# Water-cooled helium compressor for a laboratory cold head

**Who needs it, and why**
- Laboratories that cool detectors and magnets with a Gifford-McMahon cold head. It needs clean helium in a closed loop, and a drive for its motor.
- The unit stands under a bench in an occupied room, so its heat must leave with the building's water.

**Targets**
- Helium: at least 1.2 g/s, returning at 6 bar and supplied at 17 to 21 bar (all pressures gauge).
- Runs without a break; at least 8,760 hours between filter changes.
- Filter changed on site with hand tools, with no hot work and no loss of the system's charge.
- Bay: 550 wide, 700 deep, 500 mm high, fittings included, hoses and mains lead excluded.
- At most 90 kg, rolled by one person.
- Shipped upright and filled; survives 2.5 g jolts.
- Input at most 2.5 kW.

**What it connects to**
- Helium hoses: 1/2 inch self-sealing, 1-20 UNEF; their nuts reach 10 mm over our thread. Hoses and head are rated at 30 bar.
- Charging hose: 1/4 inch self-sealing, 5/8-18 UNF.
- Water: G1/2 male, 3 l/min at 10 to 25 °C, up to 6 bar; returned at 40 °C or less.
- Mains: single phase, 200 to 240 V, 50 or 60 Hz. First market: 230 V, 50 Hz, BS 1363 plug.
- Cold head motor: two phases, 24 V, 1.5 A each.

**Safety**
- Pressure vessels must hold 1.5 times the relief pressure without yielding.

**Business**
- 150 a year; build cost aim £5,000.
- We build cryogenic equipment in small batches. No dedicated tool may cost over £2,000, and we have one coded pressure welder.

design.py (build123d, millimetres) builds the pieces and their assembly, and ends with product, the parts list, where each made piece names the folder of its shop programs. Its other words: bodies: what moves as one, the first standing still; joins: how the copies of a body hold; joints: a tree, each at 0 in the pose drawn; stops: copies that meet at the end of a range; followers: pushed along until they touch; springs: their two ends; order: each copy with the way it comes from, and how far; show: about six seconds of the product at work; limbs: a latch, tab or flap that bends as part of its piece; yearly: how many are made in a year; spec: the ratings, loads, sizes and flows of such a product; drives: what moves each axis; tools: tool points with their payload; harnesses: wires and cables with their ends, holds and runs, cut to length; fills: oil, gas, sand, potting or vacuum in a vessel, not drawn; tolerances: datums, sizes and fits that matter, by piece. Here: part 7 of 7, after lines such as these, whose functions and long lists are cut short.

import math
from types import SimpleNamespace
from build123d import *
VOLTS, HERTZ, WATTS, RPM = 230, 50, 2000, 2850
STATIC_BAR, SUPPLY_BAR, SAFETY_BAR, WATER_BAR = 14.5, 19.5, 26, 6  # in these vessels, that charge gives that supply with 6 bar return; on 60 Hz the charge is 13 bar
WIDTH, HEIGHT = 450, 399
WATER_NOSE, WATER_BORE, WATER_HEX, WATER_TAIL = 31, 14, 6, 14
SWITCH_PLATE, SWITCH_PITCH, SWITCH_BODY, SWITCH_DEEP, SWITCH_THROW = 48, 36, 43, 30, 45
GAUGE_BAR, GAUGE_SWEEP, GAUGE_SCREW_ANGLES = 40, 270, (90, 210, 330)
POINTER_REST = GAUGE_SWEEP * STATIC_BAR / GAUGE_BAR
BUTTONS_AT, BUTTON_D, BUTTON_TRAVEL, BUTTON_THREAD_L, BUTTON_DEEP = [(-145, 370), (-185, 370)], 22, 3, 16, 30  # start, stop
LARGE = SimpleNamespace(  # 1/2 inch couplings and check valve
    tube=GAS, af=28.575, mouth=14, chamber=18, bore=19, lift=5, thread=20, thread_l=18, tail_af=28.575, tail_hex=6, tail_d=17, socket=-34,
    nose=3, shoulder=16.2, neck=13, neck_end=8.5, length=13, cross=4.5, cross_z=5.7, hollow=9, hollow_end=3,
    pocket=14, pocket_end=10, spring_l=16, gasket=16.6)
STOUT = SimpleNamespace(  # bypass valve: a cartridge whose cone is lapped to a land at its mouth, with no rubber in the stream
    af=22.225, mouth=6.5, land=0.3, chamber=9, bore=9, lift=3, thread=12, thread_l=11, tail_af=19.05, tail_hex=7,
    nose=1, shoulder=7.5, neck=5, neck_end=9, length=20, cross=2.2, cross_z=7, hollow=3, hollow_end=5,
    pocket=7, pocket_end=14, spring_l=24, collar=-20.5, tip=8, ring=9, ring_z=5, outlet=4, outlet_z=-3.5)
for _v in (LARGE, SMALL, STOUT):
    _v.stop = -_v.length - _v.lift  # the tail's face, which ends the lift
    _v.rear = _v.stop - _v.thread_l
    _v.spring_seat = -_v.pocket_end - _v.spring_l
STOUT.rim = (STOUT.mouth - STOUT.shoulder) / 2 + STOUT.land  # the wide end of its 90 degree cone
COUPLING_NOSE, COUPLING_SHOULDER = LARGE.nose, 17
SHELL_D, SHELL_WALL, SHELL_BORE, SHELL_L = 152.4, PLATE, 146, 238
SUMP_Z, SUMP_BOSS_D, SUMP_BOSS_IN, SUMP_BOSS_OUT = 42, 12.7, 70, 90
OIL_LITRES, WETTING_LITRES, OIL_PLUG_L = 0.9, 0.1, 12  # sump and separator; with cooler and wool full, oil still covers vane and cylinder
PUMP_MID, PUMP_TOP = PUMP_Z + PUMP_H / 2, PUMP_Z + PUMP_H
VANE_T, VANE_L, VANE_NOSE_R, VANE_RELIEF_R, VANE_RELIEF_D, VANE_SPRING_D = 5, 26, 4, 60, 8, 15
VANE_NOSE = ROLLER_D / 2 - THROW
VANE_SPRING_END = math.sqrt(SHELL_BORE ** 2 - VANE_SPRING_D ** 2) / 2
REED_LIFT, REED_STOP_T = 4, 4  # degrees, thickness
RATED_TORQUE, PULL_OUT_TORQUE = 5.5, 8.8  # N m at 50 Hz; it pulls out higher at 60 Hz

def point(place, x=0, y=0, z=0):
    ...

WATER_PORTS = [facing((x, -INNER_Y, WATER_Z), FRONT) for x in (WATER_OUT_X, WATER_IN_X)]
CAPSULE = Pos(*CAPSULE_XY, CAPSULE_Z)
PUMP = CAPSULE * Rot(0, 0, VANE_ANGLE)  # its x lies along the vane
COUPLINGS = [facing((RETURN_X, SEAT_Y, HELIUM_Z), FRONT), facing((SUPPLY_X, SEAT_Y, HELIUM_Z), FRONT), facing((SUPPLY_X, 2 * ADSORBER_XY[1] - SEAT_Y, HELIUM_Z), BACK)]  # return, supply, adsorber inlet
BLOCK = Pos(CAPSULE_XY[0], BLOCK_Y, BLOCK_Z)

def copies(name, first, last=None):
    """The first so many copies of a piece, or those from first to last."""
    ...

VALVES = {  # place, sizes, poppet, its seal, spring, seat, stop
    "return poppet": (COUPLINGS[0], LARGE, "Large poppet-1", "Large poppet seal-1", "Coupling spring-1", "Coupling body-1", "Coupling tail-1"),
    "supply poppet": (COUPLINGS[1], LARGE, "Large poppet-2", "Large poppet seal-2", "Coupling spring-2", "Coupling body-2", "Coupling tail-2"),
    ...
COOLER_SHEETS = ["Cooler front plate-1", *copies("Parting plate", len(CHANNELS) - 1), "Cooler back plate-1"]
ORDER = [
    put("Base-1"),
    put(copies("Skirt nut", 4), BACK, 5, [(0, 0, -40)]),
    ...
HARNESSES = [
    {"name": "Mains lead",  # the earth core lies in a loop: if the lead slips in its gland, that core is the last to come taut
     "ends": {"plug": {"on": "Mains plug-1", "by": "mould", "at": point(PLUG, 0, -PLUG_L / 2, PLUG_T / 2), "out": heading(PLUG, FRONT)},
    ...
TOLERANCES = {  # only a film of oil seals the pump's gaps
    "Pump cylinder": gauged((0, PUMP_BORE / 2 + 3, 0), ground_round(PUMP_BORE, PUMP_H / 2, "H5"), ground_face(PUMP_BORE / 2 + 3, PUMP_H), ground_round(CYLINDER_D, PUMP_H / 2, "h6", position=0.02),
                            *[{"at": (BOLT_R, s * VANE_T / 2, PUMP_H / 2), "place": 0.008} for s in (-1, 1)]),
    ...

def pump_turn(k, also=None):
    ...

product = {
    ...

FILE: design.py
    "springs": [
        {"copy": "Vane spring-1", "from": ["frame", point(PUMP, VANE_SPRING_END, 0, PUMP_MID)], "to": ["vane", point(PUMP, VANE_NOSE + VANE_L, 0, PUMP_MID)]},
        *[{"copy": spring, "from": ["frame", point(place, z=v.spring_seat)], "to": [name, point(place, z=-v.pocket_end)]} for name, (place, v, _, _, spring, _, _) in VALVES.items()],
    ],
    "drives": [{"joint": "shaft", "by": ["Motor stator-1", "Motor rotor-1"], "rated": RATED_TORQUE, "peak": PULL_OUT_TORQUE, "speed": 6 * RPM, "brake": False}],
    "tools": [{"on": f"Coupling body-{k}", "at": point(COUPLINGS[k - 1], z=COUPLING_NOSE), "payload_kg": 2} for k in (1, 2)],  # each carries the end of a gas line
    # Helium fills every vessel and gas pipe, and the oil also its cooler
    "fills": [{"in": "Capsule shell-1", "of": "oil", "litres": OIL_LITRES}, {"in": "Separator shell-1", "of": "oil", "litres": WETTING_LITRES},
              {"in": "Vessel shell-2", "of": "helium gas", "litres": 1.8}],
    "harnesses": HARNESSES,
    "tolerances": TOLERANCES,
    "order": ORDER,
    "show": [
        {"move": {"mains knob": SWITCH_THROW, "return poppet": LARGE.lift, "supply poppet": LARGE.lift}, "seconds": 0.8},
        {"move": {"start button": BUTTON_TRAVEL}, "seconds": 0.3},
        *pump_turn(0, {"start button": 0, "check poppet": LARGE.lift, "gauge pointer": GAUGE_SWEEP * SUPPLY_BAR / GAUGE_BAR - POINTER_REST}),
        *pump_turn(1),
        *pump_turn(2),
        *pump_turn(3, {"check poppet": 0, "bypass poppet": STOUT.lift}),
        {"move": {"stop button": BUTTON_TRAVEL, "bypass poppet": 0}, "seconds": 0.3},
        {"move": {"stop button": 0, "gauge pointer": 0, "mains knob": 0}, "seconds": 0.8},
    ],
    "spec": {
        "size": [WIDTH, None, None],
        "grams": 72000,  # an estimate, with oil
        "volts": VOLTS, "watts": WATTS, "rpm": RPM, "bar": SAFETY_BAR,  # the pressure at which the safety valve opens
        "mates": [[f"Water bulkhead-{k}", "G1/2"] for k in (1, 2)] + [[f"Coupling body-{k}", "1-20 UNEF"] for k in (1, 2)] + [["Fill body-1", "5/8-18 UNF"]],
        "range_c": [10, 110],  # from the cooling water to the hot gas
        "meets": ["helium", "oil", "water"],
        # The main ones; every pipe, valve and seal is wetted too, and the water meets only brass, copper and stainless steel
        "wetted": ["Capsule shell-1", "Pump cylinder-1", "Roller-1", "Vane-1", COOLER_SHEETS[1], "Separator shell-1", *copies("Vessel shell", 2), *copies("Coupling body", 3), *copies("Water bulkhead", 2)],
        "loads": [{"in": copy, "bar": SAFETY_BAR} for copy in ("Capsule shell-1", "Separator shell-1", *copies("Vessel shell", 2))],
        "flows": [  # the helium has its full pressure only after the pump, and the oil only before its jet
            {"of": "helium", "bar": SUPPLY_BAR, "in": point(COUPLINGS[0], z=COUPLING_NOSE - 2), "out": point(COUPLINGS[1], z=COUPLING_NOSE - 2),
             "open": {"return poppet": LARGE.lift, "supply poppet": LARGE.lift, "check poppet": LARGE.lift, "reed": REED_LIFT, "shaft": 180}, "shut": {"return poppet": 0, "supply poppet": 0}},
            {"of": "oil", "bar": SUPPLY_BAR, "in": point(CAPSULE, 0, -SHELL_BORE / 2, SUMP_Z), "out": point(BLOCK)},
            {"of": "water", "bar": WATER_BAR, "in": point(WATER_PORTS[1], z=WATER_NOSE - 3), "out": point(WATER_PORTS[0], z=WATER_NOSE - 3)},
        ],
    },
}
